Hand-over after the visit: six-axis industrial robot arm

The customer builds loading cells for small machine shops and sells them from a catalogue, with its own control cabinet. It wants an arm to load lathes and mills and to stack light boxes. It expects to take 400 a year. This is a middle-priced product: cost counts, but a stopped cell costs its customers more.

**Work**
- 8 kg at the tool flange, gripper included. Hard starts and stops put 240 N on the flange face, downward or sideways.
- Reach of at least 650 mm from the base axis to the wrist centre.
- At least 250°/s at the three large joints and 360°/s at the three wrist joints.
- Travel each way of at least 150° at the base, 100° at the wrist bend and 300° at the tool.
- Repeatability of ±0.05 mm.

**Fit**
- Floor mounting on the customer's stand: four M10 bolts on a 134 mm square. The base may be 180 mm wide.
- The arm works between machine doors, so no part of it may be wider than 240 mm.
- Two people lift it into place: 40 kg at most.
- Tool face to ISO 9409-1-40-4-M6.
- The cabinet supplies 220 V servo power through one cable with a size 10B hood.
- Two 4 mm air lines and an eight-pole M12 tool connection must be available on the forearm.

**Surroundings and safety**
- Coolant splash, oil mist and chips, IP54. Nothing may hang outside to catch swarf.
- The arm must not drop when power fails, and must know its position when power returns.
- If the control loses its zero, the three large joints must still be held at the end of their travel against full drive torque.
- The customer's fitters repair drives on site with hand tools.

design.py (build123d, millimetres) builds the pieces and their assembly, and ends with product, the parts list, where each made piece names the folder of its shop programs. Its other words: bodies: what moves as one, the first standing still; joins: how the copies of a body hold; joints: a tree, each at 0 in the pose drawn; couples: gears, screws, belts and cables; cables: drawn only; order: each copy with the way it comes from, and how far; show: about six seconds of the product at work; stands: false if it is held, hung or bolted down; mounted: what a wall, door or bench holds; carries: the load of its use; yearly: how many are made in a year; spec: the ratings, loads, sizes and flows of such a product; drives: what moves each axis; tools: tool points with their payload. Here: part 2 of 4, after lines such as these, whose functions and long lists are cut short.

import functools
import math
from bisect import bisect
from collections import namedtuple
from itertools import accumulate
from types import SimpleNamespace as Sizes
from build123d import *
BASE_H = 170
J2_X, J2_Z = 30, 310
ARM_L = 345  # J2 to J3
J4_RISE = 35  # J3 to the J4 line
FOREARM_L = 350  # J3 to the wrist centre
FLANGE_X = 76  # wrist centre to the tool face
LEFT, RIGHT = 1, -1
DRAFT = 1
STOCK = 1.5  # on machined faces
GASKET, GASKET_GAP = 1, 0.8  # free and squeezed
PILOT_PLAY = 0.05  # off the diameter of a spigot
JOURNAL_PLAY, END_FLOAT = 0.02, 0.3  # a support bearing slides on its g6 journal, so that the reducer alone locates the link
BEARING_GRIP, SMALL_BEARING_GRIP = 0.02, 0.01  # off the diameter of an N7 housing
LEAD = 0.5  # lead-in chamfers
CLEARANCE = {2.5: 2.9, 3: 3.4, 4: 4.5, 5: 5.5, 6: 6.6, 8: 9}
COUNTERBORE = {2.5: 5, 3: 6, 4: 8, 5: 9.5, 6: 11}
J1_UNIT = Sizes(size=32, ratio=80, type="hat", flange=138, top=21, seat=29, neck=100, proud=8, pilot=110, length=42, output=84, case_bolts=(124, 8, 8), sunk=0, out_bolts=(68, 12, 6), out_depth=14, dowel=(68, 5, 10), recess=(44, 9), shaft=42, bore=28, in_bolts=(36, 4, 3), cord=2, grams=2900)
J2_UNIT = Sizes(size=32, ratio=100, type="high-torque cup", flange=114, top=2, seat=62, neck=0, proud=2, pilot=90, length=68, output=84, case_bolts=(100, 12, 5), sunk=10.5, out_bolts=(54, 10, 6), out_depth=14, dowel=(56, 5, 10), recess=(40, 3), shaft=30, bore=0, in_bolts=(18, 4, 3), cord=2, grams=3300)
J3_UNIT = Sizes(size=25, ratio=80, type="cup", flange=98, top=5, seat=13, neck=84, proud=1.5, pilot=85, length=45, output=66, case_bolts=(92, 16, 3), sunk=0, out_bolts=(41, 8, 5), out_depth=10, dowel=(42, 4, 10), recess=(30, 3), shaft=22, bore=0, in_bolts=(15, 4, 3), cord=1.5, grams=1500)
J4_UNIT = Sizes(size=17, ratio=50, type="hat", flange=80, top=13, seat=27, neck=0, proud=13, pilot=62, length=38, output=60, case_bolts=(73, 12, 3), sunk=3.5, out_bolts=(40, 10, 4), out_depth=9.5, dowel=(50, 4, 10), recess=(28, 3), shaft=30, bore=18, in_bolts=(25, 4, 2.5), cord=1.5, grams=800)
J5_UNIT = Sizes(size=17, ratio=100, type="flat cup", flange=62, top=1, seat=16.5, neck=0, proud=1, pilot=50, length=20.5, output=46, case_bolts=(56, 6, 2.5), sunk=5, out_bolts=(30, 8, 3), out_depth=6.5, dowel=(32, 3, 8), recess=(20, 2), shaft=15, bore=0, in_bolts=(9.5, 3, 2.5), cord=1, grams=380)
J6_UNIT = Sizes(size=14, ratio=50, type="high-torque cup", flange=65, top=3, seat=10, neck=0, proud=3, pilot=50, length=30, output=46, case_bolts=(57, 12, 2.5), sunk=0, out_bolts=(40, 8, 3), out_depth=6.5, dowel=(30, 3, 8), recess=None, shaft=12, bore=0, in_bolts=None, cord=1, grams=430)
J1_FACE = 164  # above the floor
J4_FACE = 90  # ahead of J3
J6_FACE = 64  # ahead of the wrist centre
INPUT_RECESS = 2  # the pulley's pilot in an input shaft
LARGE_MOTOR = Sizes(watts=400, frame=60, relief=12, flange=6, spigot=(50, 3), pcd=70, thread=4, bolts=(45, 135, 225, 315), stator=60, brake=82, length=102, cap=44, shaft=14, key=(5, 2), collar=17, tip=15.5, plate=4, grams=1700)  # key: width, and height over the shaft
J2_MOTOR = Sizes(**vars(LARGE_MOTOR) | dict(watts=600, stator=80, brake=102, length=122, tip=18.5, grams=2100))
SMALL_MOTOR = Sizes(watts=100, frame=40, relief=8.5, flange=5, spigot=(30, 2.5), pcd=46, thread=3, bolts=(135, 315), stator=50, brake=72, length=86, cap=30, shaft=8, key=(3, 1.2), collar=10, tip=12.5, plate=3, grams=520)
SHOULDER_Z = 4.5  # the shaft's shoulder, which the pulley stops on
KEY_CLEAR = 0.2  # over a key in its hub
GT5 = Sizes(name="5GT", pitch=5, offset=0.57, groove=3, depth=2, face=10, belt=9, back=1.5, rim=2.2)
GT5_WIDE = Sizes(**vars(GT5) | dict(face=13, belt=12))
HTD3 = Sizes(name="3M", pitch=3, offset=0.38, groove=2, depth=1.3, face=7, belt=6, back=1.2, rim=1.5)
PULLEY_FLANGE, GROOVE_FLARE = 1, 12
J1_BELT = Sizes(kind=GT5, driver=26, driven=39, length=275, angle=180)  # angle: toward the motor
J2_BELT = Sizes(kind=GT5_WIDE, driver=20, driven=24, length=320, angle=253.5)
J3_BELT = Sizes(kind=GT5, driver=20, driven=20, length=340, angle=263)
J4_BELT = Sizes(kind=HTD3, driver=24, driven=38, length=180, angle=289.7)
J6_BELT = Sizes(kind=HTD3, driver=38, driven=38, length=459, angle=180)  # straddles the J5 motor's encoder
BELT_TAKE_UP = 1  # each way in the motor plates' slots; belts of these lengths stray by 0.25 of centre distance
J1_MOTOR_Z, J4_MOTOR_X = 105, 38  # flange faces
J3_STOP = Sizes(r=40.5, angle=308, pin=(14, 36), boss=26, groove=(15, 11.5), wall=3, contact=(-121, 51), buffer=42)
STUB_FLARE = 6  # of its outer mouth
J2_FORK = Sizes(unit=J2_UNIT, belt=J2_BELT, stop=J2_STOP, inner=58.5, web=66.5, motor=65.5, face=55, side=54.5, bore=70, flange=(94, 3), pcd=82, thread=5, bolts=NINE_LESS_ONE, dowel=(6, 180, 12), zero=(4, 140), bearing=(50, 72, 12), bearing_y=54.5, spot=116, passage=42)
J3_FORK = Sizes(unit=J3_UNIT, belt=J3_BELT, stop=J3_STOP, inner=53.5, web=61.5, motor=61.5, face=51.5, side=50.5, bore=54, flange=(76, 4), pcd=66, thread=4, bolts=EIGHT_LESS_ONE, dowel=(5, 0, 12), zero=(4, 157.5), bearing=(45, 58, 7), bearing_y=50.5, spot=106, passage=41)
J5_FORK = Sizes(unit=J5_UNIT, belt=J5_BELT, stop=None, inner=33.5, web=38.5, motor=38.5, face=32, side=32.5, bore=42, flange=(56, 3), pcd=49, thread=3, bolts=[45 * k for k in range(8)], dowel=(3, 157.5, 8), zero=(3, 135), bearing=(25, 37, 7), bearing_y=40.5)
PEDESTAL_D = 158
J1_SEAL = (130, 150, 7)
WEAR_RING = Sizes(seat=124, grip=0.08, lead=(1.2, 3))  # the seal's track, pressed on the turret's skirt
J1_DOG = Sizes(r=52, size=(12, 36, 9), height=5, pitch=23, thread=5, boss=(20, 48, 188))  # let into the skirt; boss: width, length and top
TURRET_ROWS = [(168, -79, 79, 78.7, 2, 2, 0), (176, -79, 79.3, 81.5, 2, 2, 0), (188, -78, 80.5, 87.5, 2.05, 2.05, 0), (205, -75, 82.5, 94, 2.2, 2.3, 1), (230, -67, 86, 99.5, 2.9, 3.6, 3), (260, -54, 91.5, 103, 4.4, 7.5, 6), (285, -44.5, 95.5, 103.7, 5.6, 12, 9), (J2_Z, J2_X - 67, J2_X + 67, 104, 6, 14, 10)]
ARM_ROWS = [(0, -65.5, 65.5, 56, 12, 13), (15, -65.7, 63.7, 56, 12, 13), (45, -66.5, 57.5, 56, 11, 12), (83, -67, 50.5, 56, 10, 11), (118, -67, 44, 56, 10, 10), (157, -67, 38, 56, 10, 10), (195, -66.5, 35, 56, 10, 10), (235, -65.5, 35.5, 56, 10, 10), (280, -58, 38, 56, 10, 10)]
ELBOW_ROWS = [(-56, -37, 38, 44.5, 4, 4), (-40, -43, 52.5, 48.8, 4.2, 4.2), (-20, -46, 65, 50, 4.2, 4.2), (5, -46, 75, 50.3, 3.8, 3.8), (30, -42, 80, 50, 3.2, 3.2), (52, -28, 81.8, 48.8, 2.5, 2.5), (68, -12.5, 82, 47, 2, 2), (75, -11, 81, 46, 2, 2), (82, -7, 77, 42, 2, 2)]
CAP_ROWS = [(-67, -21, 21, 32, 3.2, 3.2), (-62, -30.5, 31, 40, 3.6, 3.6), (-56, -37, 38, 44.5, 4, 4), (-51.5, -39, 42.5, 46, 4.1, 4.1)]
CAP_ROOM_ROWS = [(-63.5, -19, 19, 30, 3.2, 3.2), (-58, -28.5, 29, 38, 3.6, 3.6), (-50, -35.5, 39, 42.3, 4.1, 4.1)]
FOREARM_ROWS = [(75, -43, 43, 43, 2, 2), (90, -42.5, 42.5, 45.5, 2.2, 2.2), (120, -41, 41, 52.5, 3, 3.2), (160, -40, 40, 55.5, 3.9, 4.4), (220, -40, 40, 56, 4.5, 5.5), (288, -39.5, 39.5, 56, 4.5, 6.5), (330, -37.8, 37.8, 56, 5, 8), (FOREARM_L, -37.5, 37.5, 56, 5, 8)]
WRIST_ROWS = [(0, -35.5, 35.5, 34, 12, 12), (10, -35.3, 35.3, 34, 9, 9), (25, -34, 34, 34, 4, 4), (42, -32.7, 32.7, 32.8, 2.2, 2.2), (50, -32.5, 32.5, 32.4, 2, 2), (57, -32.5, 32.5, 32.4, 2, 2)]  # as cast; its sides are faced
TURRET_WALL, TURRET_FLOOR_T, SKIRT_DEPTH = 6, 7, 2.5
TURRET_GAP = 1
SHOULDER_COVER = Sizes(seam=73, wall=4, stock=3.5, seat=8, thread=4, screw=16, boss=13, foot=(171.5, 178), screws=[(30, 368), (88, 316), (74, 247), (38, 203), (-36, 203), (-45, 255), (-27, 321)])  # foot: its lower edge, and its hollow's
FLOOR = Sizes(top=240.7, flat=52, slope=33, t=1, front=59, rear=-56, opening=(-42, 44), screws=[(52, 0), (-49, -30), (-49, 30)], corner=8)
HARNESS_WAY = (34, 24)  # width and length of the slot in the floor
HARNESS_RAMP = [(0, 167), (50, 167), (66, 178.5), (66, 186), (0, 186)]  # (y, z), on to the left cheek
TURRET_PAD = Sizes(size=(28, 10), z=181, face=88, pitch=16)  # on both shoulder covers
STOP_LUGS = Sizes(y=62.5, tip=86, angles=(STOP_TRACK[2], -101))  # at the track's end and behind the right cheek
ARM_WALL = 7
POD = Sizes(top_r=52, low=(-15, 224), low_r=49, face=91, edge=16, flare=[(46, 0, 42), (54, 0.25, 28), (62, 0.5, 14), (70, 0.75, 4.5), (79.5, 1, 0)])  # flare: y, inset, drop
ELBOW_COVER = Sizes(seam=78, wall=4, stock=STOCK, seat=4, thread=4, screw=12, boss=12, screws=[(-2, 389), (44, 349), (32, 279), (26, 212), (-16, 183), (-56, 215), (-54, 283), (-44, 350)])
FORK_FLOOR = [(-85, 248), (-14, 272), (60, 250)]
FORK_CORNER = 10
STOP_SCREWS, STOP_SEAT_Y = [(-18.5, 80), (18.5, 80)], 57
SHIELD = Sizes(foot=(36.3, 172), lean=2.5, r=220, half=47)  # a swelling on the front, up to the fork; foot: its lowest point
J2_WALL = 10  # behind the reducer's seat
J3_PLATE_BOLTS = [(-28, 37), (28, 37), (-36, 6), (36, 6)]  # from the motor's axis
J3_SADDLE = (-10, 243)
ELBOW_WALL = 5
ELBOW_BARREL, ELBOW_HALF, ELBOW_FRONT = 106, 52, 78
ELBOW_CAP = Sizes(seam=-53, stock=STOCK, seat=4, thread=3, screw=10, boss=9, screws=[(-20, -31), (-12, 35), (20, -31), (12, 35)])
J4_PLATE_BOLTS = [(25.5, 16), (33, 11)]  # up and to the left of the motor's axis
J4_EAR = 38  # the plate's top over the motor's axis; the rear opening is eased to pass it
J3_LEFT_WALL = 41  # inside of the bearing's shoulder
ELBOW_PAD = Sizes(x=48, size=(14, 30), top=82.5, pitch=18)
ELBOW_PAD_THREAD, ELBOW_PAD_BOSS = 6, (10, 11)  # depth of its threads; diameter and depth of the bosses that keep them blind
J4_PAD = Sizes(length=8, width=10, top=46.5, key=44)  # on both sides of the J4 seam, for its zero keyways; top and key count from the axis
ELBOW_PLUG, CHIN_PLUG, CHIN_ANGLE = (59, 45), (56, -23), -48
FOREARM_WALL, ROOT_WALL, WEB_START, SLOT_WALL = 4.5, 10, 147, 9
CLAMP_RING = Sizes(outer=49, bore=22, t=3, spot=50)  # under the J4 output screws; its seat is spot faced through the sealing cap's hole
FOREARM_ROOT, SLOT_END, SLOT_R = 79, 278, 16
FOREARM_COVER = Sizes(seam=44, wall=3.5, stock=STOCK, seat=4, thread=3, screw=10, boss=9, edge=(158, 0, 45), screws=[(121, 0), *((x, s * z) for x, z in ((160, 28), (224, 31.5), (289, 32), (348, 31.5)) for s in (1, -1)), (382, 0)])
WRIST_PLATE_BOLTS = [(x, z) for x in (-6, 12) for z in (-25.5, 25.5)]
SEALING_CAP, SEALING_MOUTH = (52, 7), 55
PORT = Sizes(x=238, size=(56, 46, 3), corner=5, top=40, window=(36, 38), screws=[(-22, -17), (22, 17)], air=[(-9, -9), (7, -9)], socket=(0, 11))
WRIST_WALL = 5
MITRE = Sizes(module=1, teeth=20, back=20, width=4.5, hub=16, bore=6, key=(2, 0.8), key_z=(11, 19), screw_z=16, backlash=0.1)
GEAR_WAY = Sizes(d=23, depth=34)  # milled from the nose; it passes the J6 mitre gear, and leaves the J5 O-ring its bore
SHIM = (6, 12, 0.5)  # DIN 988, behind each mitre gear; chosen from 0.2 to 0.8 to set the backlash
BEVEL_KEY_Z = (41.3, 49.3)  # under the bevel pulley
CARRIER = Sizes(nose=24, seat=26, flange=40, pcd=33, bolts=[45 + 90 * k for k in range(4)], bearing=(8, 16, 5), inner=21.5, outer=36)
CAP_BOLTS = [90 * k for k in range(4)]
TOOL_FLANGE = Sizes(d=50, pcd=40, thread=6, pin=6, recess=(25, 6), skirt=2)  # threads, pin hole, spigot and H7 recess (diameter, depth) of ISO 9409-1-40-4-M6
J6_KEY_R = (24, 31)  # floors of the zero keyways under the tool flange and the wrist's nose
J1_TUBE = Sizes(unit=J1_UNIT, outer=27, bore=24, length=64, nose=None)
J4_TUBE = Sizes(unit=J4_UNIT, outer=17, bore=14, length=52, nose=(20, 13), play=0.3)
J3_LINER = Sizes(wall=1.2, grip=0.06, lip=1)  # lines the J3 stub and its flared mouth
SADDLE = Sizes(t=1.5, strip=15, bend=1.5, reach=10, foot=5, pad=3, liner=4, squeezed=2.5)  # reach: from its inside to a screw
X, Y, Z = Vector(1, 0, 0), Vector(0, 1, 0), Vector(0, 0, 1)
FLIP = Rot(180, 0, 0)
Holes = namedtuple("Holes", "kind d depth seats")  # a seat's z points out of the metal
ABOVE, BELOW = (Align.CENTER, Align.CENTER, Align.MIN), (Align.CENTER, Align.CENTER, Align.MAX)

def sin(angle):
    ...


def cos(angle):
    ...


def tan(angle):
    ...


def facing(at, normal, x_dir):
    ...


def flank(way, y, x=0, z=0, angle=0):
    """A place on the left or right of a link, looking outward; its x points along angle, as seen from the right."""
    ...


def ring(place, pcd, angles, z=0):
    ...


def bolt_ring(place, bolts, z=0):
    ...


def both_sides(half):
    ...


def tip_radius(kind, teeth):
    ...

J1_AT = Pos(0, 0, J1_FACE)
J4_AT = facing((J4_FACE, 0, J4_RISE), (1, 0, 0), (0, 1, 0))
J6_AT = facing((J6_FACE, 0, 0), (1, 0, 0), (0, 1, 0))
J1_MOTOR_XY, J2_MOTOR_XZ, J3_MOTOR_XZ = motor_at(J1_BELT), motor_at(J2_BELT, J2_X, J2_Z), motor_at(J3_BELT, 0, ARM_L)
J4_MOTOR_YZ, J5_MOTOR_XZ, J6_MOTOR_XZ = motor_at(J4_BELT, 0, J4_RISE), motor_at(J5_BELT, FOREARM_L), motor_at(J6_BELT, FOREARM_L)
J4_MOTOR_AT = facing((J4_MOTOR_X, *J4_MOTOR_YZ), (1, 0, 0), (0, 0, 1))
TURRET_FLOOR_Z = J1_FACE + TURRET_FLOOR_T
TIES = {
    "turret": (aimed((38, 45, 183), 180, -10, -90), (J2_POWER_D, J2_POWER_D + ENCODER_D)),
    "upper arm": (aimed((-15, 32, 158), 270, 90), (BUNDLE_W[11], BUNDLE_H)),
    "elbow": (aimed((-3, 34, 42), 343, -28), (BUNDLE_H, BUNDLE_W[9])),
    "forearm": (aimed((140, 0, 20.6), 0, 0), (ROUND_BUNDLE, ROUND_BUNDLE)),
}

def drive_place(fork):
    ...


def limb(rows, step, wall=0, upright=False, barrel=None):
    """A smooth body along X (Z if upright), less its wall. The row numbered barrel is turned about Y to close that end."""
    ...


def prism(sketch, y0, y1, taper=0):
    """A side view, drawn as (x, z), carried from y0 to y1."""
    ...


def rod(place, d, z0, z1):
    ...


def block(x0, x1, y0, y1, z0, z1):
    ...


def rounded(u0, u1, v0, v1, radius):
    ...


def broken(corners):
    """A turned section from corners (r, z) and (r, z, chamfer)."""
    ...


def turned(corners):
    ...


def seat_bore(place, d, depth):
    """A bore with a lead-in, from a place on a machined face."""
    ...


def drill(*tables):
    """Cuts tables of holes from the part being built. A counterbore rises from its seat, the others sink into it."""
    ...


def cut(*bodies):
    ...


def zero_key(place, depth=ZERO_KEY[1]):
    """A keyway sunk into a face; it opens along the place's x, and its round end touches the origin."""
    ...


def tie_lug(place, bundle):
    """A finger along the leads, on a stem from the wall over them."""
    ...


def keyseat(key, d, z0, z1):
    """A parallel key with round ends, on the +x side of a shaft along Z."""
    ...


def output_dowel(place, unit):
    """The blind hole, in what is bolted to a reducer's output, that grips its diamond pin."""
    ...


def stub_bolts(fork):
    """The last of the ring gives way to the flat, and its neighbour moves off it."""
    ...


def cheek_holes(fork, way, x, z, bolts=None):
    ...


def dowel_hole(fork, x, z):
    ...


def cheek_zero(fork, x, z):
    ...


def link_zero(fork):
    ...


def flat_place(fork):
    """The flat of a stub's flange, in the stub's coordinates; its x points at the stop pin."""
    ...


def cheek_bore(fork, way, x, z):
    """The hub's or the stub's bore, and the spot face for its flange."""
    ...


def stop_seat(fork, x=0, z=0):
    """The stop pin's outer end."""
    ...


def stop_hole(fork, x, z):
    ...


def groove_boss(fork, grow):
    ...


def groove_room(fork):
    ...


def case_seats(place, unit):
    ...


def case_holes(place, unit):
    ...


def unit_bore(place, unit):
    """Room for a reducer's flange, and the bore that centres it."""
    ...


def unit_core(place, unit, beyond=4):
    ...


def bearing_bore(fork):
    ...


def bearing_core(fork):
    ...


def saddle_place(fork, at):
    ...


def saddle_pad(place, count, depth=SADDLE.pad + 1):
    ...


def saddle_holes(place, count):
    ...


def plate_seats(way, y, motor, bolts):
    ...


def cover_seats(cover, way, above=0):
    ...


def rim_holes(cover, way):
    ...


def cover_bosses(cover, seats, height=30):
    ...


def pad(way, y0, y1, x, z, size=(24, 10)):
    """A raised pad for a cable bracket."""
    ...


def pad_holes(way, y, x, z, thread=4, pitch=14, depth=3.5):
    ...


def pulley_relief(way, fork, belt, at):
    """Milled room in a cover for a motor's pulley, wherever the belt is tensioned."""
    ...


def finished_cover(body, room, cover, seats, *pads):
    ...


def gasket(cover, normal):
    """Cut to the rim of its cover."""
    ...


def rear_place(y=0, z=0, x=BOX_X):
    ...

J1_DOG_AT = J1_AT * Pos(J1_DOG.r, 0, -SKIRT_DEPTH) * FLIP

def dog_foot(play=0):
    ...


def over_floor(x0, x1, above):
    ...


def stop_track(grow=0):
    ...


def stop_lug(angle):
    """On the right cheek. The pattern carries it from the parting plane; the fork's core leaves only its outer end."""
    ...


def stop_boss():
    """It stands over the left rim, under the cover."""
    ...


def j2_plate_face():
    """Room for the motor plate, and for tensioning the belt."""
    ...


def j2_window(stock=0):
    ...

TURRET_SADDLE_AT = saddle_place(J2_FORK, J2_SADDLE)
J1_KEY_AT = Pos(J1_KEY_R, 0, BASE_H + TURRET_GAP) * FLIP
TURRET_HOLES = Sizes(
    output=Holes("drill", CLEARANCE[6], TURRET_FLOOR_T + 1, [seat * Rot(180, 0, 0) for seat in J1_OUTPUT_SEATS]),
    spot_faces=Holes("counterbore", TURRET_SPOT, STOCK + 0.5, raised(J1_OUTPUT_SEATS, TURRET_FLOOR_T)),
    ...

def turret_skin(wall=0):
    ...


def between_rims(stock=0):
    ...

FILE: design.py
def turret_body():
    with BuildPart() as body:
        add(turret_skin())
        add(between_rims(STOCK), mode=Mode.INTERSECT)
        add([stop_boss(), *(stop_lug(angle) for angle in STOP_LUGS.angles)])
        with Locations((PEDESTAL_D / 2 - 1, 0, TURRET_ROWS[0][0] + 0.5)):
            Cone(10, 2, 25, align=ABOVE)
        add(rod(J1_AT, WEAR_RING.seat + 2 * STOCK, -SKIRT_DEPTH - 3, 8))
    return body.part


def turret_gap():
    with BuildPart() as gap:
        add(prism(over_floor(-110, 120, FLOOR.t), -J2_FORK.inner, J2_FORK.inner))
        fillet([e for e in gap.edges().filter_by(Plane.XZ) if e.bounding_box().max.Z < J2_Z], FLOOR.corner)
        add(prism(over_floor(FLOOR.rear - 1, FLOOR.front + 1, 0), -J2_FORK.inner, J2_FORK.inner))
        add(prism(stop_track(), RIGHT * (J2_FORK.inner - 1), RIGHT * J2_FORK.web))
    return gap.part


def turret_room():
    web, rim, (x, z) = J2_FORK.web + STOCK, SHOULDER_COVER.seam - GASKET_GAP + STOCK, J2_MOTOR_XZ
    with BuildPart() as room:
        add(turret_skin(TURRET_WALL))
        cut(block(-100, 100, -100, 100, 150, TURRET_FLOOR_Z + TURRET_WALL), prism(over_floor(-110, 120, -TURRET_WALL), -web, web))
        cut(prism(stop_track(4), RIGHT * J2_FORK.inner, RIGHT * (rim + 1)))
        cut(saddle_pad(TURRET_SADDLE_AT, 11), stop_boss())
        for way in (LEFT, RIGHT):
            cut(block(-100, 100, way * J2_FORK.inner, way * web, 150, J2_Z))
            for u, v in SHOULDER_COVER.screws:
                with BuildSketch(mode=Mode.PRIVATE) as boss:
                    SlotCenterPoint((u + (u - x) / 8, v + (v - 280) / 8), (u, v), 11)
                cut(prism(boss.sketch, way * (web - 1), way * (rim + 1)))
        add(prism(j2_window(STOCK), RIGHT * (J2_FORK.inner - 12), RIGHT * (rim + 2)))
        for window in (rounded(x - 23, x + 30, z - 28, z + 23, 8), rounded(x, x + 44, z + 1, z + 18, 6)):  # for the harness, and a finger to the motor's plugs
            add(prism(window, J2_FORK.inner - 12, web + 2))
        add(block(*FLOOR.opening, -J2_FORK.inner, J2_FORK.inner, z - 10, FLOOR.top + 5))
        add(rod(flank(LEFT, 0, J2_X, J2_Z), J2_FORK.bore - 2 * STOCK, -web - 2, web + 2))
        add(rod(Pos(0, 0, TURRET_FLOOR_Z), J1_SEAL[0] - 16, STOCK, TURRET_WALL + 1))
        with BuildSketch(Plane.XY.offset(J1_FACE - 20)):
            SlotCenterPoint((0, HARNESS_WAY[1] / 2), (0, 0), HARNESS_WAY[0])
        extrude(amount=30)
        with BuildSketch(Plane.YZ):
            Polygon(*HARNESS_RAMP, align=None)
        extrude(amount=HARNESS_WAY[0] / 2 - 1, both=True)
        width, length, top = J1_DOG.boss
        with BuildSketch(Plane.XY.offset(top)):
            with Locations((J1_DOG.r, 0)):
                SlotOverall(length, width, rotation=90)
        extrude(amount=J1_FACE - top, mode=Mode.SUBTRACT)
        cut(*tie_lug(*TIES["turret"]))
    return room.part


def make_turret():
    with BuildPart() as part:
        add(turret_body())
        cut(turret_gap())
        cut(turret_room())
        add(between_rims() + stop_boss(), mode=Mode.INTERSECT)
        skirt, low, under = WEAR_RING.seat / 2, -SKIRT_DEPTH, BASE_H + TURRET_GAP - J1_FACE
        cut(J1_AT * turned([(0, -20), (100, -20), (100, under), (skirt, under), (skirt, low, LEAD), (J1_UNIT.output / 2, low, LEAD), (J1_UNIT.output / 2, 0), (0, 0)]))
        for way in (LEFT, RIGHT):
            cut(*cheek_bore(J2_FORK, way, J2_X, J2_Z))
        cut(prism(j2_plate_face(), RIGHT * J2_FORK.motor, RIGHT * 90), prism(j2_window(), RIGHT * (J2_FORK.inner - 0.5), RIGHT * 90), zero_key(J1_KEY_AT))
        extrude(J1_DOG_AT * dog_foot(), amount=J1_DOG.size[2], dir=Z, mode=Mode.SUBTRACT)
        drill(*(table for tables in vars(TURRET_HOLES).values() for table in (tables if isinstance(tables, list) else [tables])))
    return part.part


def wear_ring_section(stock=0):
    """Stock is left on the bore and the track, for grinding."""
    bore, track, height = (WEAR_RING.seat - WEAR_RING.grip) / 2 - stock, J1_SEAL[0] / 2 + stock, BASE_H + TURRET_GAP - J1_FACE + SKIRT_DEPTH
    inward, rise = WEAR_RING.lead
    return [(bore, 0), (track - stock - inward, 0), (track, rise * (1 + stock / inward)), (track, height), (bore, height, LEAD + stock)]


def make_wear_ring():
    return turned(wear_ring_section())


SHOULDER_PAD = (TURRET_ROWS[-1][3] + 3, J2_X - 6, J2_Z + 26)
J2_RELIEF = pulley_relief(RIGHT, J2_FORK, J2_BELT, J2_MOTOR_XZ)


def turret_pad_holes(way):
    return pad_holes(way, TURRET_PAD.face, 0, TURRET_PAD.z, 4, TURRET_PAD.pitch, 5.5)


def shoulder_cover(way):
    """Its casting's outside and hollow, its sizes and its screws' places."""
    cover, seats = SHOULDER_COVER, cover_seats(SHOULDER_COVER, way)
    (edge, floor), start = cover.foot, cover.seam - cover.stock
    with BuildPart() as body:
        add(turret_skin())
        add(prism(rounded(-120, 130, edge, 400, 1), way * start, way * 120, DRAFT), mode=Mode.INTERSECT)
        add(pad(way, TURRET_PAD.face - 11, TURRET_PAD.face, 0, TURRET_PAD.z, TURRET_PAD.size))
        if way == LEFT:
            add(pad(way, SHOULDER_PAD[0] - 5, *SHOULDER_PAD))
    with BuildPart() as room:
        add(turret_skin(cover.wall))
        add(block(-120, 130, way * (start - 0.3), way * 120, floor, 400), mode=Mode.INTERSECT)
        cut(*cover_bosses(cover, seats), pad(way, cover.seam + 3, TURRET_PAD.face, 0, TURRET_PAD.z - 1, TURRET_PAD.size))
    return body.part, room.part, cover, seats


@functools.cache
def make_right_shoulder_cover():
    return finished_cover(*shoulder_cover(RIGHT), turret_pad_holes(RIGHT), J2_RELIEF)


def make_left_shoulder_cover():
    return finished_cover(*shoulder_cover(LEFT), turret_pad_holes(LEFT), pad_holes(LEFT, *SHOULDER_PAD))


def make_shoulder_gasket():
    return gasket(make_right_shoulder_cover(), (0, RIGHT, 0))


# Upper arm


def pod_outline(y, inset, drop=0):
    """The outline of an elbow cheek; drop draws its lower end down into the arm's side."""
    top, low = Vector(0, y, ARM_L), Vector(POD.low[0], y, POD.low[1])
    upper, lower = POD.top_r - inset, POD.low_r - inset

    def on(centre, radius, angle):
        return centre + Vector(cos(angle), 0, sin(angle)) * radius

    def side(start, leaving, end, arriving):
        reach = (end - start).length / 3
        return start, on(start, reach, leaving + 90), on(end, reach, arriving - 90), end

    return Wire([
        Edge.make_three_point_arc(on(top, upper, -12), on(top, upper, 80), on(top, upper, 172)),
        Edge.make_bezier(*side(on(top, upper, 172), 172, on(low, lower, 180), 180)),
        Edge.make_spline([on(low, lower, a) + Vector(0, 0, drop * sin(a)) for a in range(180, 361, 15)], parameters=list(range(13))),
        Edge.make_bezier(*side(on(low, lower, 0), 0, on(top, upper, -12), -12)),
    ])


def pod_crown(way, wall, start):
    """The rounded shape of an elbow cover, less its wall."""
    rise, edge, last = POD.face - wall - start, POD.edge - wall, 80
    return Solid.make_loft([pod_outline(way * (start + rise * sin(a) / sin(last)), wall + 1 + edge * (1 - cos(a)) + 0.4 * sin(a)) for a in range(0, last + 1, 16)])


def over_fork(drop=0):
    with BuildSketch() as view:
        with BuildLine():
            floor = ThreePointArc(*((x, z - drop) for x, z in FORK_FLOOR))
            Polyline(floor @ 1, (FORK_FLOOR[-1][0] + 10, ARM_L + 70), (FORK_FLOOR[0][0], ARM_L + 70), floor @ 0)
        make_face()
    return view.sketch


def j3_plate_face():
    with BuildSketch() as face:
        with Locations(J3_MOTOR_XZ):
            Polygon(*both_sides([(31, -9), (43, -2.5), (43, 15), (35, 47)]), align=None)
        fillet(face.vertices(), 6.5)
    return face.sketch


def j3_window(stock=0):
    (x, z), half = J3_MOTOR_XZ, LARGE_MOTOR.frame / 2 + 1 - stock
    return rounded(x - half, x + half, z - half - BELT_TAKE_UP, z + half + BELT_TAKE_UP / 2, 6)


J3_WINDOW_END = 45  # from the middle plane
STOP_SEATS = [flank(RIGHT, STOP_SEAT_Y, x, z) for x, z in STOP_SCREWS]
ARM_SADDLE_AT = saddle_place(J3_FORK, J3_SADDLE)
ARM_HOLES = Sizes(
    right=[rim_holes(ELBOW_COVER, RIGHT), cheek_holes(J3_FORK, RIGHT, 0, ARM_L), Holes("tap", 5, 15.5, plate_seats(RIGHT, J3_FORK.web, J3_MOTOR_XZ, J3_PLATE_BOLTS)), case_holes(drive_place(J2_FORK), J2_UNIT)._replace(depth=J2_WALL + 0.5), Holes("counterbore", 20, 2, STOP_SEATS), Holes("tap through", 8, 18, STOP_SEATS)],
    dowel=dowel_hole(J3_FORK, 0, ARM_L),
    left=[rim_holes(ELBOW_COVER, LEFT), cheek_holes(J3_FORK, LEFT, 0, ARM_L, stub_bolts(J3_FORK)), saddle_holes(ARM_SADDLE_AT, 9)],
    pins=[cheek_zero(J3_FORK, 0, ARM_L), link_zero(J2_FORK), stop_hole(J3_FORK, 0, ARM_L)],
)


def shield():
    (x, z), half = SHIELD.foot, SHIELD.half
    edge = math.sqrt(SHIELD.r**2 - half**2) - SHIELD.r
    with BuildPart() as body:
        with BuildSketch(Location((x, 0, z), (0, SHIELD.lean, 0)) * Pos(0, 0, -10)):
            with BuildLine():
                front = ThreePointArc((edge, -half), (0, 0), (edge, half))
                Polyline(front @ 1, (edge - 5, half), (edge - 5, -half), front @ 0)
            make_face()
        extrude(amount=FORK_FLOOR[1][1] - z + 10)
    return body.part


def arm_body():
    with BuildPart() as body:
        add(limb(ARM_ROWS, 20, upright=True, barrel=0))
        add(shield())
        add([Solid.make_loft([pod_outline(way * y, inset, drop) for y, inset, drop in POD.flare]) for way in (LEFT, RIGHT)])
        add([seat * Solid.make_cone(9, 8, 3 + STOCK, Plane.XY.offset(-3)) for seat in STOP_SEATS])
    return body.part


def arm_gap():
    with BuildPart() as gap:
        add(prism(over_fork(), -J3_FORK.inner, J3_FORK.inner))
        fillet(gap.edges().filter_by(GeomType.CIRCLE), FORK_CORNER)
    return gap.part


def arm_room():
    web, (x, z) = J3_FORK.web + STOCK, J3_MOTOR_XZ
    with BuildPart() as room:
        add(limb(ARM_ROWS, 20, ARM_WALL, upright=True, barrel=0))
        cut(prism(over_fork(ARM_WALL), -60, 60), rod(drive_place(J2_FORK), J2_UNIT.flange + 12, -J2_UNIT.seat - J2_WALL, 10), groove_boss(J2_FORK, 6))
        cut(rod(flank(LEFT, J2_FORK.bearing_y), J2_FORK.bearing[1] + 22, -J2_FORK.bearing[2] - 5, 10), *(rod(seat, 18, -17, 0) for seat in STOP_SEATS))
        for way in (LEFT, RIGHT):
            with BuildPart():
                extrude(Face(pod_outline(way * web, ARM_WALL)), amount=25, dir=(0, way, 0))
                cut(*(rod(seat, 11, -20, POD.flare[-1][0] - ELBOW_COVER.seam) for seat in cover_seats(ELBOW_COVER, way)))
        cut(saddle_pad(ARM_SADDLE_AT, 9), rod(stop_seat(J3_FORK, 0, ARM_L), J3_STOP.boss, -20, 0), *tie_lug(*TIES["upper arm"]))
        add(prism(j3_window(STOCK), RIGHT * J3_WINDOW_END, RIGHT * (web + 2)))
        add(prism(rounded(x - 24, x + 28, z - 37, J3_SADDLE[1] - SADDLE.strip / 2 - 3, 10), 45, web + 2))
        add([rod(flank(LEFT, 0, 0, ARM_L), J3_FORK.bore - 2 * STOCK, -web - 2, web + 2), bearing_core(J2_FORK), *unit_core(drive_place(J2_FORK), J2_UNIT, 8)])
    return room.part


def make_upper_arm():
    with BuildPart() as part:
        add(arm_body())
        cut(arm_gap())
        cut(arm_room())
        add(block(-100, 100, GASKET_GAP - ELBOW_COVER.seam, ELBOW_COVER.seam - GASKET_GAP, -100, ARM_L + 100), mode=Mode.INTERSECT)
        cut(*unit_bore(drive_place(J2_FORK), J2_UNIT), *bearing_bore(J2_FORK), groove_room(J2_FORK), prism(j3_plate_face(), RIGHT * J3_FORK.web, RIGHT * 90), prism(j3_window(), RIGHT * J3_WINDOW_END, RIGHT * 90))
        for way in (LEFT, RIGHT):
            cut(*cheek_bore(J3_FORK, way, 0, ARM_L))
        drill(*ARM_HOLES.right, ARM_HOLES.dowel, *ARM_HOLES.left, *ARM_HOLES.pins)
    return part.part


ELBOW_COVER_PAD = (POD.face + 3, -8, ARM_L)


def elbow_cover(way):
    seats = cover_seats(ELBOW_COVER, way)
    with BuildPart() as body:
        add(pod_crown(way, 0, ELBOW_COVER.seam - ELBOW_COVER.stock))
        if way == LEFT:
            add(pad(way, POD.face - 1, *ELBOW_COVER_PAD))
    with BuildPart() as room:
        add(pod_crown(way, ELBOW_COVER.wall, ELBOW_COVER.seam - ELBOW_COVER.stock - 0.5))
        cut(*cover_bosses(ELBOW_COVER, seats, 16))
    return body.part, room.part, ELBOW_COVER, seats


@functools.cache
def make_right_elbow_cover():
    return finished_cover(*elbow_cover(RIGHT))


def make_left_elbow_cover():
    return finished_cover(*elbow_cover(LEFT), pad_holes(LEFT, *ELBOW_COVER_PAD))


def make_elbow_gasket():
    return gasket(make_right_elbow_cover(), (0, RIGHT, 0))


# Elbow housing


def cap_seats(above=0):
    return [rear_place(y, z, ELBOW_CAP.seam - above) for y, z in ELBOW_CAP.screws]


J4_PLATE_SEATS = [J4_MOTOR_AT * Pos(up, -left, SMALL_MOTOR.plate) * Rot(180, 0, 0) for up, left in J4_PLATE_BOLTS]
ELBOW_KEY_AT = facing((ELBOW_FRONT, 0, J4_RISE + J4_PAD.key), X, Z)
SIDE_PLUG_SEAT = flank(RIGHT, 46.5, *ELBOW_PLUG)
CHIN_PLUG_SEAT = facing((CHIN_PLUG[0], 0, CHIN_PLUG[1]), (cos(CHIN_ANGLE), 0, sin(CHIN_ANGLE)), (0, 1, 0))
ELBOW_HOLES = Sizes(
    right=[case_holes(drive_place(J3_FORK), J3_UNIT)._replace(kind="tap", depth=9), Holes("counterbore", 9, 6, [SIDE_PLUG_SEAT]), Holes("tap", 4, 6.1, [SIDE_PLUG_SEAT])],
    zero=link_zero(J3_FORK),
    front=[case_holes(J4_AT, J4_UNIT)._replace(kind="tap", depth=6.5)],
    rear=[Holes("tap", 3, 6.5, cap_seats(-GASKET_GAP))],
    plate=Holes("tap", 3, 7.8, J4_PLATE_SEATS),
    plate_faces=Holes("counterbore", 8, 2 * STOCK, J4_PLATE_SEATS),
    top=Holes("tap", 4, ELBOW_PAD_THREAD, [Pos(ELBOW_PAD.x, s * ELBOW_PAD.pitch / 2, ELBOW_PAD.top) for s in (-1, 1)]),
    chin=[Holes("counterbore", 12, 6, [CHIN_PLUG_SEAT]), Holes("tap through", 6, 8, [CHIN_PLUG_SEAT])],
)


def zero_pad(x0, x1, rise):
    outline = rounded(x0, x1, rise + J4_PAD.top - 8, rise + J4_PAD.top, 1)
    return [prism(outline, 0, way * J4_PAD.width / 2, DRAFT) for way in (LEFT, RIGHT)]


def elbow_body():
    with BuildPart() as body:
        add(limb(ELBOW_ROWS, 7))
        radius, lean = ELBOW_BARREL / 2, ELBOW_HALF * tan(DRAFT)
        add(flank(LEFT, 0, angle=90) * turned([(0, -ELBOW_HALF), (radius - lean, -ELBOW_HALF, 1), (radius, 0), (radius - lean, ELBOW_HALF, 1), (0, ELBOW_HALF)]))
        top = rounded(ELBOW_PAD.x - ELBOW_PAD.size[0] / 2, ELBOW_PAD.x + ELBOW_PAD.size[0] / 2, ELBOW_PAD.top - 7, ELBOW_PAD.top, 2)
        add([prism(top, 0, way * ELBOW_PAD.size[1] / 2, DRAFT) for way in (LEFT, RIGHT)])
        add(zero_pad(ELBOW_FRONT - J4_PAD.length, ELBOW_FRONT + 2 * STOCK, J4_RISE))
    return body.part


def elbow_room():
    wall, (y, z), left, seat = J4_FACE - J4_UNIT.length, J4_MOTOR_YZ, flank(LEFT, J3_LEFT_WALL), J4_MOTOR_X + SMALL_MOTOR.plate
    half, pulley = SMALL_MOTOR.frame / 2 + 1.5, 2 * (tip_radius(HTD3, J4_BELT.driven) + HTD3.rim + 1.5)
    with BuildPart() as room:
        add(limb(ELBOW_ROWS, 7, ELBOW_WALL))
        add(rod(flank(LEFT, 0, angle=90), ELBOW_BARREL - 13, -30, ELBOW_HALF - 6))
        extrude(Plane.YZ.offset(seat + 1) * rounded(y - half, y + half, z - half - BELT_TAKE_UP, z, 6), amount=-14)
        extrude(Plane.YZ * rounded(y + 3, y + half - 1, z, z + J4_EAR + 1.2, 7), amount=ELBOW_ROWS[0][0])
        cut(block(wall, 100, -60, 60, -60, 100), rod(drive_place(J3_FORK), J3_UNIT.flange + 10, 2.5 - J3_UNIT.length, 10), block(-70, 70, -60, J3_UNIT.length - 2.5 - J3_FORK.face, -60, 35))
        cut(rod(left, J3_FORK.bearing[1] + 18, 0, 20), groove_boss(J3_FORK, 5))
        cut(*(rod(place, ELBOW_CAP.boss, -11, 6) for place in cap_seats()), rod(CHIN_PLUG_SEAT, 11, -6.5, 0), *tie_lug(*TIES["elbow"]))
        cut(*(rod(place, ELBOW_PAD_BOSS[0], -ELBOW_PAD_BOSS[1], 0) for place in ELBOW_HOLES.top.seats))
        with BuildSketch(Plane.YZ.offset(J4_MOTOR_X - 2)):  # for the belt
            with Locations((0, J4_RISE)):
                SlotCenterPoint((y / 4, (z - J4_RISE) / 4), (0, 0), pulley)
        extrude(amount=wall - J4_MOTOR_X + 2)
        add([bearing_core(J3_FORK), *unit_core(drive_place(J3_FORK), J3_UNIT), *unit_core(J4_AT, J4_UNIT)])
        cut(*(rod(place, 7, seat - wall - 1, STOCK) for place in J4_PLATE_SEATS))
        cut(*(block(seat + 1, wall + 1, y + out, 60, z + up - 3, z + J4_PLATE_BOLTS[-1][0] + 3) for up, out in J4_PLATE_BOLTS))
    return room.part

def make_elbow_housing():
    with BuildPart() as part:
        add(elbow_body())
        cut(elbow_room())
        add(block(ELBOW_CAP.seam + GASKET_GAP, ELBOW_FRONT, -J3_FORK.side, J3_FORK.side, -60, 100), mode=Mode.INTERSECT)
        cut(*unit_bore(drive_place(J3_FORK), J3_UNIT), *bearing_bore(J3_FORK), *unit_bore(J4_AT, J4_UNIT))
        cut(groove_room(J3_FORK), zero_key(ELBOW_KEY_AT))
        drill(*ELBOW_HOLES.right, ELBOW_HOLES.zero, *ELBOW_HOLES.front, *ELBOW_HOLES.rear, ELBOW_HOLES.plate, ELBOW_HOLES.plate_faces, ELBOW_HOLES.top, *ELBOW_HOLES.chin)
    return part.part


def elbow_cap():
    with BuildPart() as room:
        add(limb(CAP_ROOM_ROWS, 3))
        cut(*cover_bosses(ELBOW_CAP, cap_seats(), 16))
    return limb(CAP_ROWS, 3), room.part, ELBOW_CAP, cap_seats()


@functools.cache
def make_elbow_cap():
    return finished_cover(*elbow_cap())


def make_cap_gasket():
    return gasket(make_elbow_cap(), (-1, 0, 0))


# Forearm

ROOT_AT = Pos(0, 0, -J4_RISE) * J4_AT
RING_AT = ROOT_AT * Pos(0, 0, ROOT_WALL)
FOREARM_KEY_AT = facing((FOREARM_ROOT, 0, J4_PAD.key), -X, Z)
SLOT_AT = facing((SLOT_END, 0, 0), (1, 0, 0), (0, 1, 0))
PORT_AT = Pos(PORT.x, 0, PORT.top - PORT.size[2])
WRIST_MOTORS = {RIGHT: J5_MOTOR_XZ, LEFT: J6_MOTOR_XZ}
FOREARM_HOLES = Sizes(
    root=Holes("drill", CLEARANCE[4], ROOT_WALL + STOCK + 0.5, [seat * Rot(180, 0, 0) for seat in bolt_ring(ROOT_AT, J4_UNIT.out_bolts)]),
    output_dowel=output_dowel(ROOT_AT, J4_UNIT),
    ring=Holes("counterbore", CLAMP_RING.spot, SLOT_END - J4_FACE - ROOT_WALL, [RING_AT]),
    pins={LEFT: cheek_zero(J5_FORK, FOREARM_L, 0), RIGHT: dowel_hole(J5_FORK, FOREARM_L, 0)},
    port=Holes("tap through", 3, 8, [PORT_AT * Pos(x, y) for x, y in PORT.screws]),
    sides={way: [rim_holes(FOREARM_COVER, way), cheek_holes(J5_FORK, way, FOREARM_L, 0, CAP_BOLTS if way == LEFT else None), Holes("tap through", 3, 5.5, plate_seats(way, J5_FORK.web, WRIST_MOTORS[way], WRIST_PLATE_BOLTS))] for way in (LEFT, RIGHT)},
)


def wrist_plate_face(way):
    x, _ = WRIST_MOTORS[way]
    with BuildSketch() as face:
        add([rounded(x - 22.5, x + 22.5, -24, 24, 4), rounded(x - 13.3, x + 19.3, -30.5, 30.5, 4)])
    return face.sketch


def cover_zone(way, inset=0, start=0, taper=0):
    """All that lies outside a forearm cover's seam. An arc ends it where the link narrows."""
    x, z, radius = FOREARM_COVER.edge
    with BuildSketch() as outline:
        with Locations((x + FOREARM_L / 2, z)):
            SlotCenterToCenter(FOREARM_L, 2 * (radius - inset))
    return prism(outline.sketch, way * (FOREARM_COVER.seam + start), way * (FOREARM_COVER.seam + 30), taper)


def port_outline(grow=0):
    return rounded(-PORT.size[0] / 2 - grow, PORT.size[0] / 2 + grow, -PORT.size[1] / 2 - grow, PORT.size[1] / 2 + grow, PORT.corner + grow)


def port_window():
    return rounded(-PORT.window[0] / 2, PORT.window[0] / 2, -PORT.window[1] / 2 + 1, PORT.window[1] / 2 + 1, 7)


@functools.cache
def forearm_skin(wall=0):
    return limb(FOREARM_ROWS, 15, wall, barrel=-1)


def forearm_body():
    with BuildPart() as body:
        add(forearm_skin())
        cut(*(cover_zone(way, STOCK, STOCK - GASKET_GAP, -3) for way in (LEFT, RIGHT)))
        add(zero_pad(FOREARM_ROOT - 2 * STOCK, FOREARM_ROOT + J4_PAD.length, 0))
    return body.part


def fork_slot(stock=0):
    return rounded(SLOT_END + stock, FOREARM_L + 80, stock - J5_FORK.inner, J5_FORK.inner - stock, SLOT_R - stock)


def forearm_gap(stock=0):
    with BuildPart() as gap:
        extrude(fork_slot(stock), amount=60, both=True)
    return gap.part


def forearm_room():
    web, half = J5_FORK.web + STOCK, SMALL_MOTOR.frame / 2 + 1.5
    with BuildPart() as room:
        add(forearm_skin(FOREARM_WALL))
        cut(block(0, J4_FACE + ROOT_WALL + STOCK, -60, 60, -60, 60), block(SLOT_END - SLOT_WALL, FOREARM_L + 60, -web, web, -60, 60))
        for way in (LEFT, RIGHT):
            cut(block(WEB_START, SLOT_END, way * J5_FORK.inner, way * web, -60, 60))
            cut(block(0, FOREARM_COVER.edge[0], way * (FOREARM_COVER.seam - 5), way * 70, -60, 60) - cover_zone(way, 6.5, -10))
            cut(*(rod(seat, 7, J5_FORK.inner - FOREARM_COVER.seam, STOCK - GASKET_GAP) for seat in cover_seats(FOREARM_COVER, way)))
        cut(*(rod(seat, 9, -7.5, 1) for seat in FOREARM_HOLES.port.seats), *tie_lug(*TIES["forearm"]))
        # One window takes both motors; their plugs face the gap between them, which is open from each side
        add(prism(rounded(J6_MOTOR_XZ[0] - half - BELT_TAKE_UP, J5_MOTOR_XZ[0] + half + BELT_TAKE_UP, -half, half, 3), -web - 2, web + 2))
        add([rod(flank(LEFT, 0, FOREARM_L), J5_FORK.bore - 2 * STOCK, -web - 2, web + 2), rod(SLOT_AT, CLAMP_RING.spot - 2 * STOCK, -SLOT_WALL - 2, 6)])
        add([rod(ROOT_AT, J4_UNIT.output - 2 * STOCK, -25, -STOCK), rod(ROOT_AT, J4_TUBE.nose[0] - 2 * STOCK, -5, ROOT_WALL + 5)])
    return room.part


def make_forearm():
    with BuildPart() as part:
        add(forearm_body())
        cut(forearm_gap())
        cut(forearm_room())
        root = facing((FOREARM_ROOT, 0, 0), (-1, 0, 0), (0, 1, 0))
        cut(rod(root, 120, 0, 10), seat_bore(root, J4_UNIT.output, J4_FACE - FOREARM_ROOT), rod(SLOT_AT, SEALING_MOUTH, 0, 5), seat_bore(SLOT_AT, *SEALING_CAP))
        for way in (LEFT, RIGHT):
            cut(cover_zone(way, -0.5, -GASKET_GAP), *cheek_bore(J5_FORK, way, FOREARM_L, 0), prism(wrist_plate_face(way), way * J5_FORK.web, way * 50))
        cut(rod(ROOT_AT, J4_TUBE.nose[0] + 2 * J4_TUBE.play, 0, ROOT_WALL + STOCK), zero_key(FOREARM_KEY_AT))
        extrude(PORT_AT * port_outline(0.25), amount=6, mode=Mode.SUBTRACT)
        extrude(PORT_AT * port_window(), amount=-5, mode=Mode.SUBTRACT)
        drill(FOREARM_HOLES.root, FOREARM_HOLES.output_dowel, FOREARM_HOLES.ring, FOREARM_HOLES.port, *FOREARM_HOLES.pins.values(), *FOREARM_HOLES.sides[LEFT], *FOREARM_HOLES.sides[RIGHT])
    return part.part


FOREARM_COVER_PAD = (FOREARM_ROWS[-1][3] + 3, 289, 18)
J6_RELIEF = pulley_relief(LEFT, J5_FORK, J6_BELT, J6_MOTOR_XZ)


def forearm_cover(way):
    cover, seats = FOREARM_COVER, cover_seats(FOREARM_COVER, way)
    with BuildPart() as body:
        add(forearm_skin())
        add(cover_zone(way, -0.1, -cover.stock, 3), mode=Mode.INTERSECT)
        if way == LEFT:
            add(pad(way, FOREARM_COVER_PAD[0] - 5.5, *FOREARM_COVER_PAD, (20, 8)))
    with BuildPart() as room:
        add(forearm_skin(cover.wall))
        add(cover_zone(way, 4, -cover.stock - 0.3, 3), mode=Mode.INTERSECT)
        cut(*cover_bosses(cover, seats, 16))
    return body.part, room.part, cover, seats


@functools.cache
def make_right_forearm_cover():
    return finished_cover(*forearm_cover(RIGHT))


def make_left_forearm_cover():
    return finished_cover(*forearm_cover(LEFT), pad_holes(LEFT, *FOREARM_COVER_PAD, 3, 12), J6_RELIEF)


def make_forearm_gasket():
    return gasket(make_right_forearm_cover(), (0, RIGHT, 0))


# Wrist body

WRIST_HALF = WRIST_ROWS[0][3]
NOSE_AT = J6_AT * Pos(0, 0, -J6_UNIT.seat)
NOSE_KEY_AT = NOSE_AT * Rot(0, 0, 270) * Pos(J6_KEY_R[1], 0)
WRIST_HOLES = Sizes(
    right=case_holes(drive_place(J5_FORK), J5_UNIT)._replace(kind="tap", depth=6.5),
    zero=link_zero(J5_FORK),
    left=Holes("tap", 2.5, 6, ring(flank(LEFT, CARRIER.seat), CARRIER.pcd, CARRIER.bolts)),
    nose=Holes("tap", 2.5, 6, case_seats(J6_AT, J6_UNIT)),
)


def wrist_body():
    return limb(WRIST_ROWS, 7, barrel=0)


def wrist_room():
    with BuildPart() as room:
        add(rod(flank(LEFT, 0, angle=180), 2 * (WRIST_ROWS[0][2] - WRIST_WALL - 1), J5_UNIT.seat + 11 - J5_FORK.face, CARRIER.seat - 6.5))
        add(rod(flank(RIGHT, 0, angle=180), J5_UNIT.pilot - 2 * STOCK, 0, 10))
        add([rod(NOSE_AT, J6_UNIT.pilot - 2 * STOCK, J6_UNIT.seat - J6_UNIT.length - 1, 20), rod(NOSE_AT, GEAR_WAY.d - 2 * STOCK, -J6_FACE + J6_UNIT.seat, 0)])
        add([*unit_core(drive_place(J5_FORK), J5_UNIT), rod(flank(LEFT, 0), CARRIER.nose - 2 * STOCK, 0, WRIST_HALF + 20)])
    return room.part


def make_wrist_body():
    with BuildPart() as part:
        add(wrist_body())
        cut(wrist_room())
        add(block(-60, 60, -J5_FORK.side, J5_FORK.side, -60, 60), mode=Mode.INTERSECT)
        cut(zero_key(NOSE_KEY_AT))
        cut(rod(NOSE_AT, 80, 0, 10), seat_bore(NOSE_AT, J6_UNIT.pilot, J6_UNIT.length - J6_UNIT.seat + 0.5), *unit_bore(drive_place(J5_FORK), J5_UNIT))
        cut(rod(NOSE_AT, GEAR_WAY.d, -GEAR_WAY.depth, 0))
        cut(rod(flank(LEFT, CARRIER.seat), CARRIER.flange + 0.6, 0, 10), seat_bore(flank(LEFT, CARRIER.seat), CARRIER.nose, CARRIER.seat - CARRIER.inner + 2.5))
        drill(*vars(WRIST_HOLES).values())
    return part.part


# Turned pieces; each section runs from the bore at its low end round the outside


def hub_section(fork):
    pilot, depth = (fork.unit.recess[0] - PILOT_PLAY) / 2, fork.unit.recess[1] - 0.5
    bore, body, rim = (fork.unit.shaft + 1) / 2, (fork.bore - PILOT_PLAY) / 2, fork.flange[0] / 2
    seat = fork.web - fork.face
    top, well = seat + fork.flange[1], tip_radius(fork.belt.kind, fork.belt.driven) + fork.belt.kind.rim + 1
    mouth = [(well, top), (well, top - 1.5), (bore, top - 1.5)] if fork.belt.kind is not HTD3 else [(bore, top, LEAD)]
    return [(bore, -depth), (pilot, -depth, LEAD), (pilot, 0), (body, 0, LEAD), (body, seat), (rim, seat), (rim, top, LEAD), *mouth]


def flange_holes(fork, top, bolts=None):
    return Holes("drill", CLEARANCE[fork.thread], fork.flange[1] + 0.5, ring(Location(), fork.pcd, bolts or fork.bolts, top))


def hub_holes(fork):
    thread, top = fork.unit.out_bolts[2], fork.web - fork.face + fork.flange[1]
    seats = bolt_ring(Location(), fork.unit.out_bolts, top - thread - 1.5)
    dowel = Holes("ream", fork.dowel[0], fork.flange[1] + 0.5, ring(Location(), fork.pcd, fork.dowel[1:2], top))
    return [Holes("counterbore", COUNTERBORE[thread], thread + 1.5, seats), Holes("drill", CLEARANCE[thread], top - thread - 1, seats), flange_holes(fork, top), dowel, output_dowel(Location(), fork.unit)]


def drilled(section, tables):
    with BuildPart() as part:
        with BuildSketch(Plane.XZ):
            Polygon(*broken(section), align=None)
        revolve(axis=Axis.Z)
        drill(*tables)
    return part.part


def make_j2_hub():
    return drilled(hub_section(J2_FORK), hub_holes(J2_FORK))


def make_j3_hub():
    return drilled(hub_section(J3_FORK), hub_holes(J3_FORK))


def make_j5_hub():
    return drilled(hub_section(J5_FORK), hub_holes(J5_FORK))


def stub_section(fork):
    """From the link's middle plane. The mouths are flared for the harness."""
    journal, start, shoulder, top = (fork.bearing[0] - JOURNAL_PLAY) / 2, fork.bearing_y - fork.bearing[2], fork.bearing_y + END_FLOAT, fork.web + fork.flange[1]
    bore, body, rim = fork.passage / 2, (fork.bore - PILOT_PLAY) / 2, fork.flange[0] / 2
    return [(bore, start, min(1.5, (journal - bore) / 4)), (journal, start, LEAD), (journal, shoulder), (journal + 1.5, shoulder), (journal + 1.5, fork.inner), (body, fork.inner, LEAD), (body, fork.web), (rim, fork.web), (rim, top, LEAD), (bore, top, STUB_FLARE)]


def stub_holes(fork, bolts=None):
    top, (d, angle) = fork.web + fork.flange[1], fork.zero
    return [flange_holes(fork, top, bolts or stub_bolts(fork)), Holes("tap through", d + 1, fork.flange[1] + 0.5, ring(Location(), fork.pcd, [angle], top))]


def stub(fork):
    with BuildPart() as part:
        add(drilled(stub_section(fork), stub_holes(fork)))
        cut(flat_place(fork) * block(0, fork.bore, -fork.bore, fork.bore, fork.inner, 2 * fork.web))
    return part.part


def make_j2_stub():
    return stub(J2_FORK)


def make_j3_stub():
    return stub(J3_FORK)


def liner_section():
    """It seats in the stub's flare."""
    fork, (wall, grip, lip) = J3_FORK, vars(J3_LINER).values()
    outer, start, top = (fork.passage + grip) / 2, fork.bearing_y - fork.bearing[2], fork.web + fork.flange[1]
    bore, rim = fork.passage / 2 - wall, fork.passage / 2 + STUB_FLARE
    return [(bore, start, 0.6), (outer, start, 0.3), (outer, top - STUB_FLARE + grip / 2), (rim, top), (rim, top + lip), (bore, top + lip, STUB_FLARE)]


def make_j3_liner():
    return turned(liner_section())


def carrier_section():
    _, outer, width = CARRIER.bearing
    seat, nose, journal, end = (outer - SMALL_BEARING_GRIP) / 2, (CARRIER.nose - PILOT_PLAY) / 2, (J5_FORK.bearing[0] - JOURNAL_PLAY) / 2, CARRIER.outer + width
    outside = [(nose, CARRIER.inner, LEAD), (nose, CARRIER.seat), (CARRIER.flange / 2, CARRIER.seat), (CARRIER.flange / 2, J5_FORK.face, LEAD), (journal + 1.2, J5_FORK.face), (journal + 1.2, J5_FORK.inner - END_FLOAT), (journal, J5_FORK.inner - END_FLOAT), (journal, end, LEAD)]
    return [(seat, CARRIER.inner, 0.3), *outside, (seat, end, 0.3), (seat, CARRIER.outer), (seat - 1.5, CARRIER.outer), (seat - 1.5, CARRIER.inner + width), (seat, CARRIER.inner + width)]


CARRIER_SEATS = ring(Location(), CARRIER.pcd, CARRIER.bolts, CARRIER.seat + 3)
CARRIER_HOLES = [Holes("counterbore", COUNTERBORE[2.5], 3, CARRIER_SEATS), Holes("drill", CLEARANCE[2.5], 3.5, CARRIER_SEATS)]


def make_bevel_carrier():
    return drilled(carrier_section(), CARRIER_HOLES)


def bearing_cap_section():
    fork = J5_FORK
    seat, body, rim, top = (fork.bearing[1] - BEARING_GRIP) / 2, (fork.bore - PILOT_PLAY) / 2, fork.flange[0] / 2, fork.web + fork.flange[1]
    return [(seat, fork.inner, LEAD), (body, fork.inner, LEAD), (body, fork.web), (rim, fork.web), (rim, top, LEAD), (seat - 2, top), (seat - 2, fork.bearing_y), (seat, fork.bearing_y)]


BEARING_CAP_HOLES = stub_holes(J5_FORK, CAP_BOLTS)


def make_bearing_cap():
    return drilled(bearing_cap_section(), BEARING_CAP_HOLES)


BEVEL_SHAFT_ENDS = (8.5, J5_FORK.web + SHOULDER_Z + HTD3.face)
BEVEL_KEYS = [(MITRE.key, MITRE.bore, *MITRE.key_z), (MITRE.key, SMALL_MOTOR.shaft, *BEVEL_KEY_Z)]
GEAR_COLLAR = MITRE.back + SHIM[2]


def bevel_shaft_section():
    (start, end), gear, journal = BEVEL_SHAFT_ENDS, (MITRE.bore - 0.01) / 2, CARRIER.bearing[0] / 2
    return [(0, start), (gear, start, LEAD), (gear, GEAR_COLLAR), (journal + 1, GEAR_COLLAR), (journal + 1, CARRIER.inner), (journal, CARRIER.inner), (journal, end, LEAD), (0, end)]


def make_bevel_shaft():
    with BuildPart() as part:
        add(turned(bevel_shaft_section()))
        cut(*(keyseat(*key) for key in BEVEL_KEYS))
    return part.part


TOOL_T = FLANGE_X - J6_FACE
TOOL_SEATS = bolt_ring(Location(), J6_UNIT.out_bolts, TOOL_T - 5)
TOOL_HOLES = [
    Holes("counterbore", COUNTERBORE[3], 5, TOOL_SEATS),
    Holes("drill", CLEARANCE[3], TOOL_T - 4.5, TOOL_SEATS),
    Holes("tap through", TOOL_FLANGE.thread, TOOL_T + 0.5, ring(Location(), TOOL_FLANGE.pcd, (45, 135, 225, 315), TOOL_T)),
    Holes("tap through", 4, TOOL_T + 0.5, ring(Location(), TOOL_FLANGE.pcd, (0, 180, 270), TOOL_T)),
    Holes("ream", TOOL_FLANGE.pin, TOOL_T + 0.5, ring(Location(), TOOL_FLANGE.pcd, (90,), TOOL_T)),
]
TOOL_DOWEL = output_dowel(Location(), J6_UNIT)
TOOL_KEY_AT = Rot(0, 0, 270) * Pos(J6_KEY_R[0], 0, -TOOL_FLANGE.skirt) * FLIP


def tool_flange_section():
    """Its skirt centres on the reducer's output."""
    seat, rim, (recess, depth) = (J6_UNIT.output + PILOT_PLAY) / 2, TOOL_FLANGE.d / 2, TOOL_FLANGE.recess
    return [(0, 0), (seat, 0), (seat, -TOOL_FLANGE.skirt, 0.3), (rim, -TOOL_FLANGE.skirt, 0.3), (rim, TOOL_T, 0.8), (recess / 2, TOOL_T, LEAD), (recess / 2, TOOL_T - depth), (0, TOOL_T - depth)]


def make_tool_flange():
    with BuildPart() as part:
        add(drilled(tool_flange_section(), [*TOOL_HOLES, TOOL_DOWEL]))
        cut(zero_key(TOOL_KEY_AT))
    return part.part


def tube_section(tube):
    rim, depth = (tube.unit.recess[0] - 0.1) / 2, tube.unit.recess[1]
    mouth = [(tube.bore / 2, 0, depth / 2)]
    if tube.nose:
        d, length = tube.nose
        mouth = [(d / 2, 0), (d / 2, length, LEAD), (tube.bore / 2, length, 1.5)]
    return [(tube.bore / 2, -tube.length, LEAD), (tube.outer / 2, -tube.length, LEAD), (tube.outer / 2, -depth), (rim, -depth, LEAD), (rim, 0), *mouth]


def make_j1_guide_tube():
    return turned(tube_section(J1_TUBE))


def make_j4_guide_tube():
    return turned(tube_section(J4_TUBE))


# Pulleys. Each has one flange; the two of a belt face each other across it.


def groove_centre(kind, teeth):
    return tip_radius(kind, teeth) - kind.depth + kind.groove / 2


def keyway(key, d):
    """A hub's keyway on +x: how far it reaches from the axis, and its width."""
    return d / 2 + key[1] + KEY_CLEAR, key[0]


def pulley(kind, teeth, section, start, tables, way=None):
    """Turned from section, with grooves over the belt's face from start upward."""
    with BuildSketch() as groove:
        with BuildLine():
            root = CenterArc((0, 0), kind.groove / 2, 90 + GROOVE_FLARE, 180 - 2 * GROOVE_FLARE)
            Polyline(root @ 1, root @ 1 + (root % 1) * 1.5, root @ 0 - (root % 0) * 1.5, root @ 0)
        make_face()
    with BuildPart() as part:
        add(turned(section))
        with BuildSketch(Plane.XY.offset(start)):
            with PolarLocations(groove_centre(kind, teeth), teeth):
                add(groove.sketch)
        extrude(amount=kind.face, mode=Mode.SUBTRACT)
        if way:
            Box(*way, 60, align=(Align.MIN, Align.CENTER, Align.CENTER), mode=Mode.SUBTRACT)
        drill(*tables)
    return part.part


def shaft_pulley(motor, kind, teeth, boss=0, key=None):
    """Driven by a key, and kept on it by a set screw. Its flange stands on z = 0."""
    bore, tip, top = motor.shaft / 2 + 0.01, tip_radius(kind, teeth), PULLEY_FLANGE + kind.face
    low = [(bore, -boss, 0.3), (bore + 1.2, -boss), (bore + 1.2, 0)] if boss else [(bore, 0, 0.3)]
    section = [*low, (tip + kind.rim, 0), (tip + kind.rim, PULLEY_FLANGE), (tip, PULLEY_FLANGE), (tip, top, LEAD), (bore, top, 0.3)]
    seat = facing((0, tip, PULLEY_FLANGE + kind.face / 2), Y, X)
    return Sizes(kind=kind, teeth=teeth, section=section, start=PULLEY_FLANGE, tables=[Holes("tap through", motor.thread, tip - bore + 1, [seat])], way=keyway(key or motor.key, motor.shaft))


def input_pilot(unit):
    return unit.in_bolts[0] - 5


def face_pulley(unit, belt, reach, grip):
    """Screwed to a reducer's input shaft, at z = 0; a neck of length reach passes the drive hub."""
    kind, thread = belt.kind, unit.in_bolts[2]
    tip, start, pilot, neck = tip_radius(kind, belt.driven), reach + PULLEY_FLANGE, (input_pilot(unit) - PILOT_PLAY) / 2, (unit.shaft - 1) / 2
    top, seats = start + kind.face, bolt_ring(Location(), unit.in_bolts, grip)
    steps = [(neck, 0, LEAD), (neck, reach)] if reach else []
    section = [(unit.bore / 2, 0.5 - INPUT_RECESS), (pilot, 0.5 - INPUT_RECESS, 0.3), (pilot, 0), *steps, (tip + kind.rim, reach), (tip + kind.rim, start), (tip, start), (tip, top, LEAD), (unit.bore / 2, top)]
    sunk = [Holes("counterbore", COUNTERBORE[thread], top - grip, seats)] if top > grip else []
    return Sizes(kind=kind, teeth=belt.driven, section=section, start=start, tables=[*sunk, Holes("drill", CLEARANCE[thread], grip + 0.5, seats)], way=None)


def fork_pulley(fork, grip):
    return face_pulley(fork.unit, fork.belt, fork.motor + SHOULDER_Z - PULLEY_FLANGE - fork.face + fork.unit.recess[1], grip)


J1_MOTOR_PULLEY = shaft_pulley(LARGE_MOTOR, GT5, J1_BELT.driver)
LARGE_MOTOR_PULLEY = shaft_pulley(LARGE_MOTOR, GT5, J3_BELT.driver)
J2_MOTOR_PULLEY = shaft_pulley(J2_MOTOR, GT5_WIDE, J2_BELT.driver)
SMALL_MOTOR_PULLEY = shaft_pulley(SMALL_MOTOR, HTD3, J4_BELT.driver)
J6_MOTOR_PULLEY = shaft_pulley(SMALL_MOTOR, HTD3, J6_BELT.driver)
BEVEL_PULLEY = shaft_pulley(SMALL_MOTOR, HTD3, J6_BELT.driven, boss=1, key=MITRE.key)
J1_PULLEY = face_pulley(J1_UNIT, J1_BELT, 0, PULLEY_FLANGE + GT5.face)
J2_PULLEY, J3_PULLEY, J5_PULLEY = fork_pulley(J2_FORK, 24), fork_pulley(J3_FORK, 24), fork_pulley(J5_FORK, 15.5)
J4_PULLEY = face_pulley(J4_UNIT, J4_BELT, 0, 5)


def make_j1_motor_pulley():
    return pulley(**vars(J1_MOTOR_PULLEY))


def make_large_motor_pulley():
    return pulley(**vars(LARGE_MOTOR_PULLEY))


def make_j2_motor_pulley():
    return pulley(**vars(J2_MOTOR_PULLEY))


def make_small_motor_pulley():
    return pulley(**vars(SMALL_MOTOR_PULLEY))


def make_j6_motor_pulley():
    return pulley(**vars(J6_MOTOR_PULLEY))


def make_bevel_pulley():
    return pulley(**vars(BEVEL_PULLEY))


def make_j1_pulley():
    return pulley(**vars(J1_PULLEY))


def make_j2_pulley():
    return pulley(**vars(J2_PULLEY))


def make_j3_pulley():
    return pulley(**vars(J3_PULLEY))


def make_j4_pulley():
    return pulley(**vars(J4_PULLEY))


def make_j5_pulley():
    return pulley(**vars(J5_PULLEY))


# Plates


def motor_holes(motor, angles=(45, 135, 225, 315)):
    return Holes("tap through", motor.thread, motor.plate + 0.5, ring(Location(), motor.pcd, angles, motor.plate))
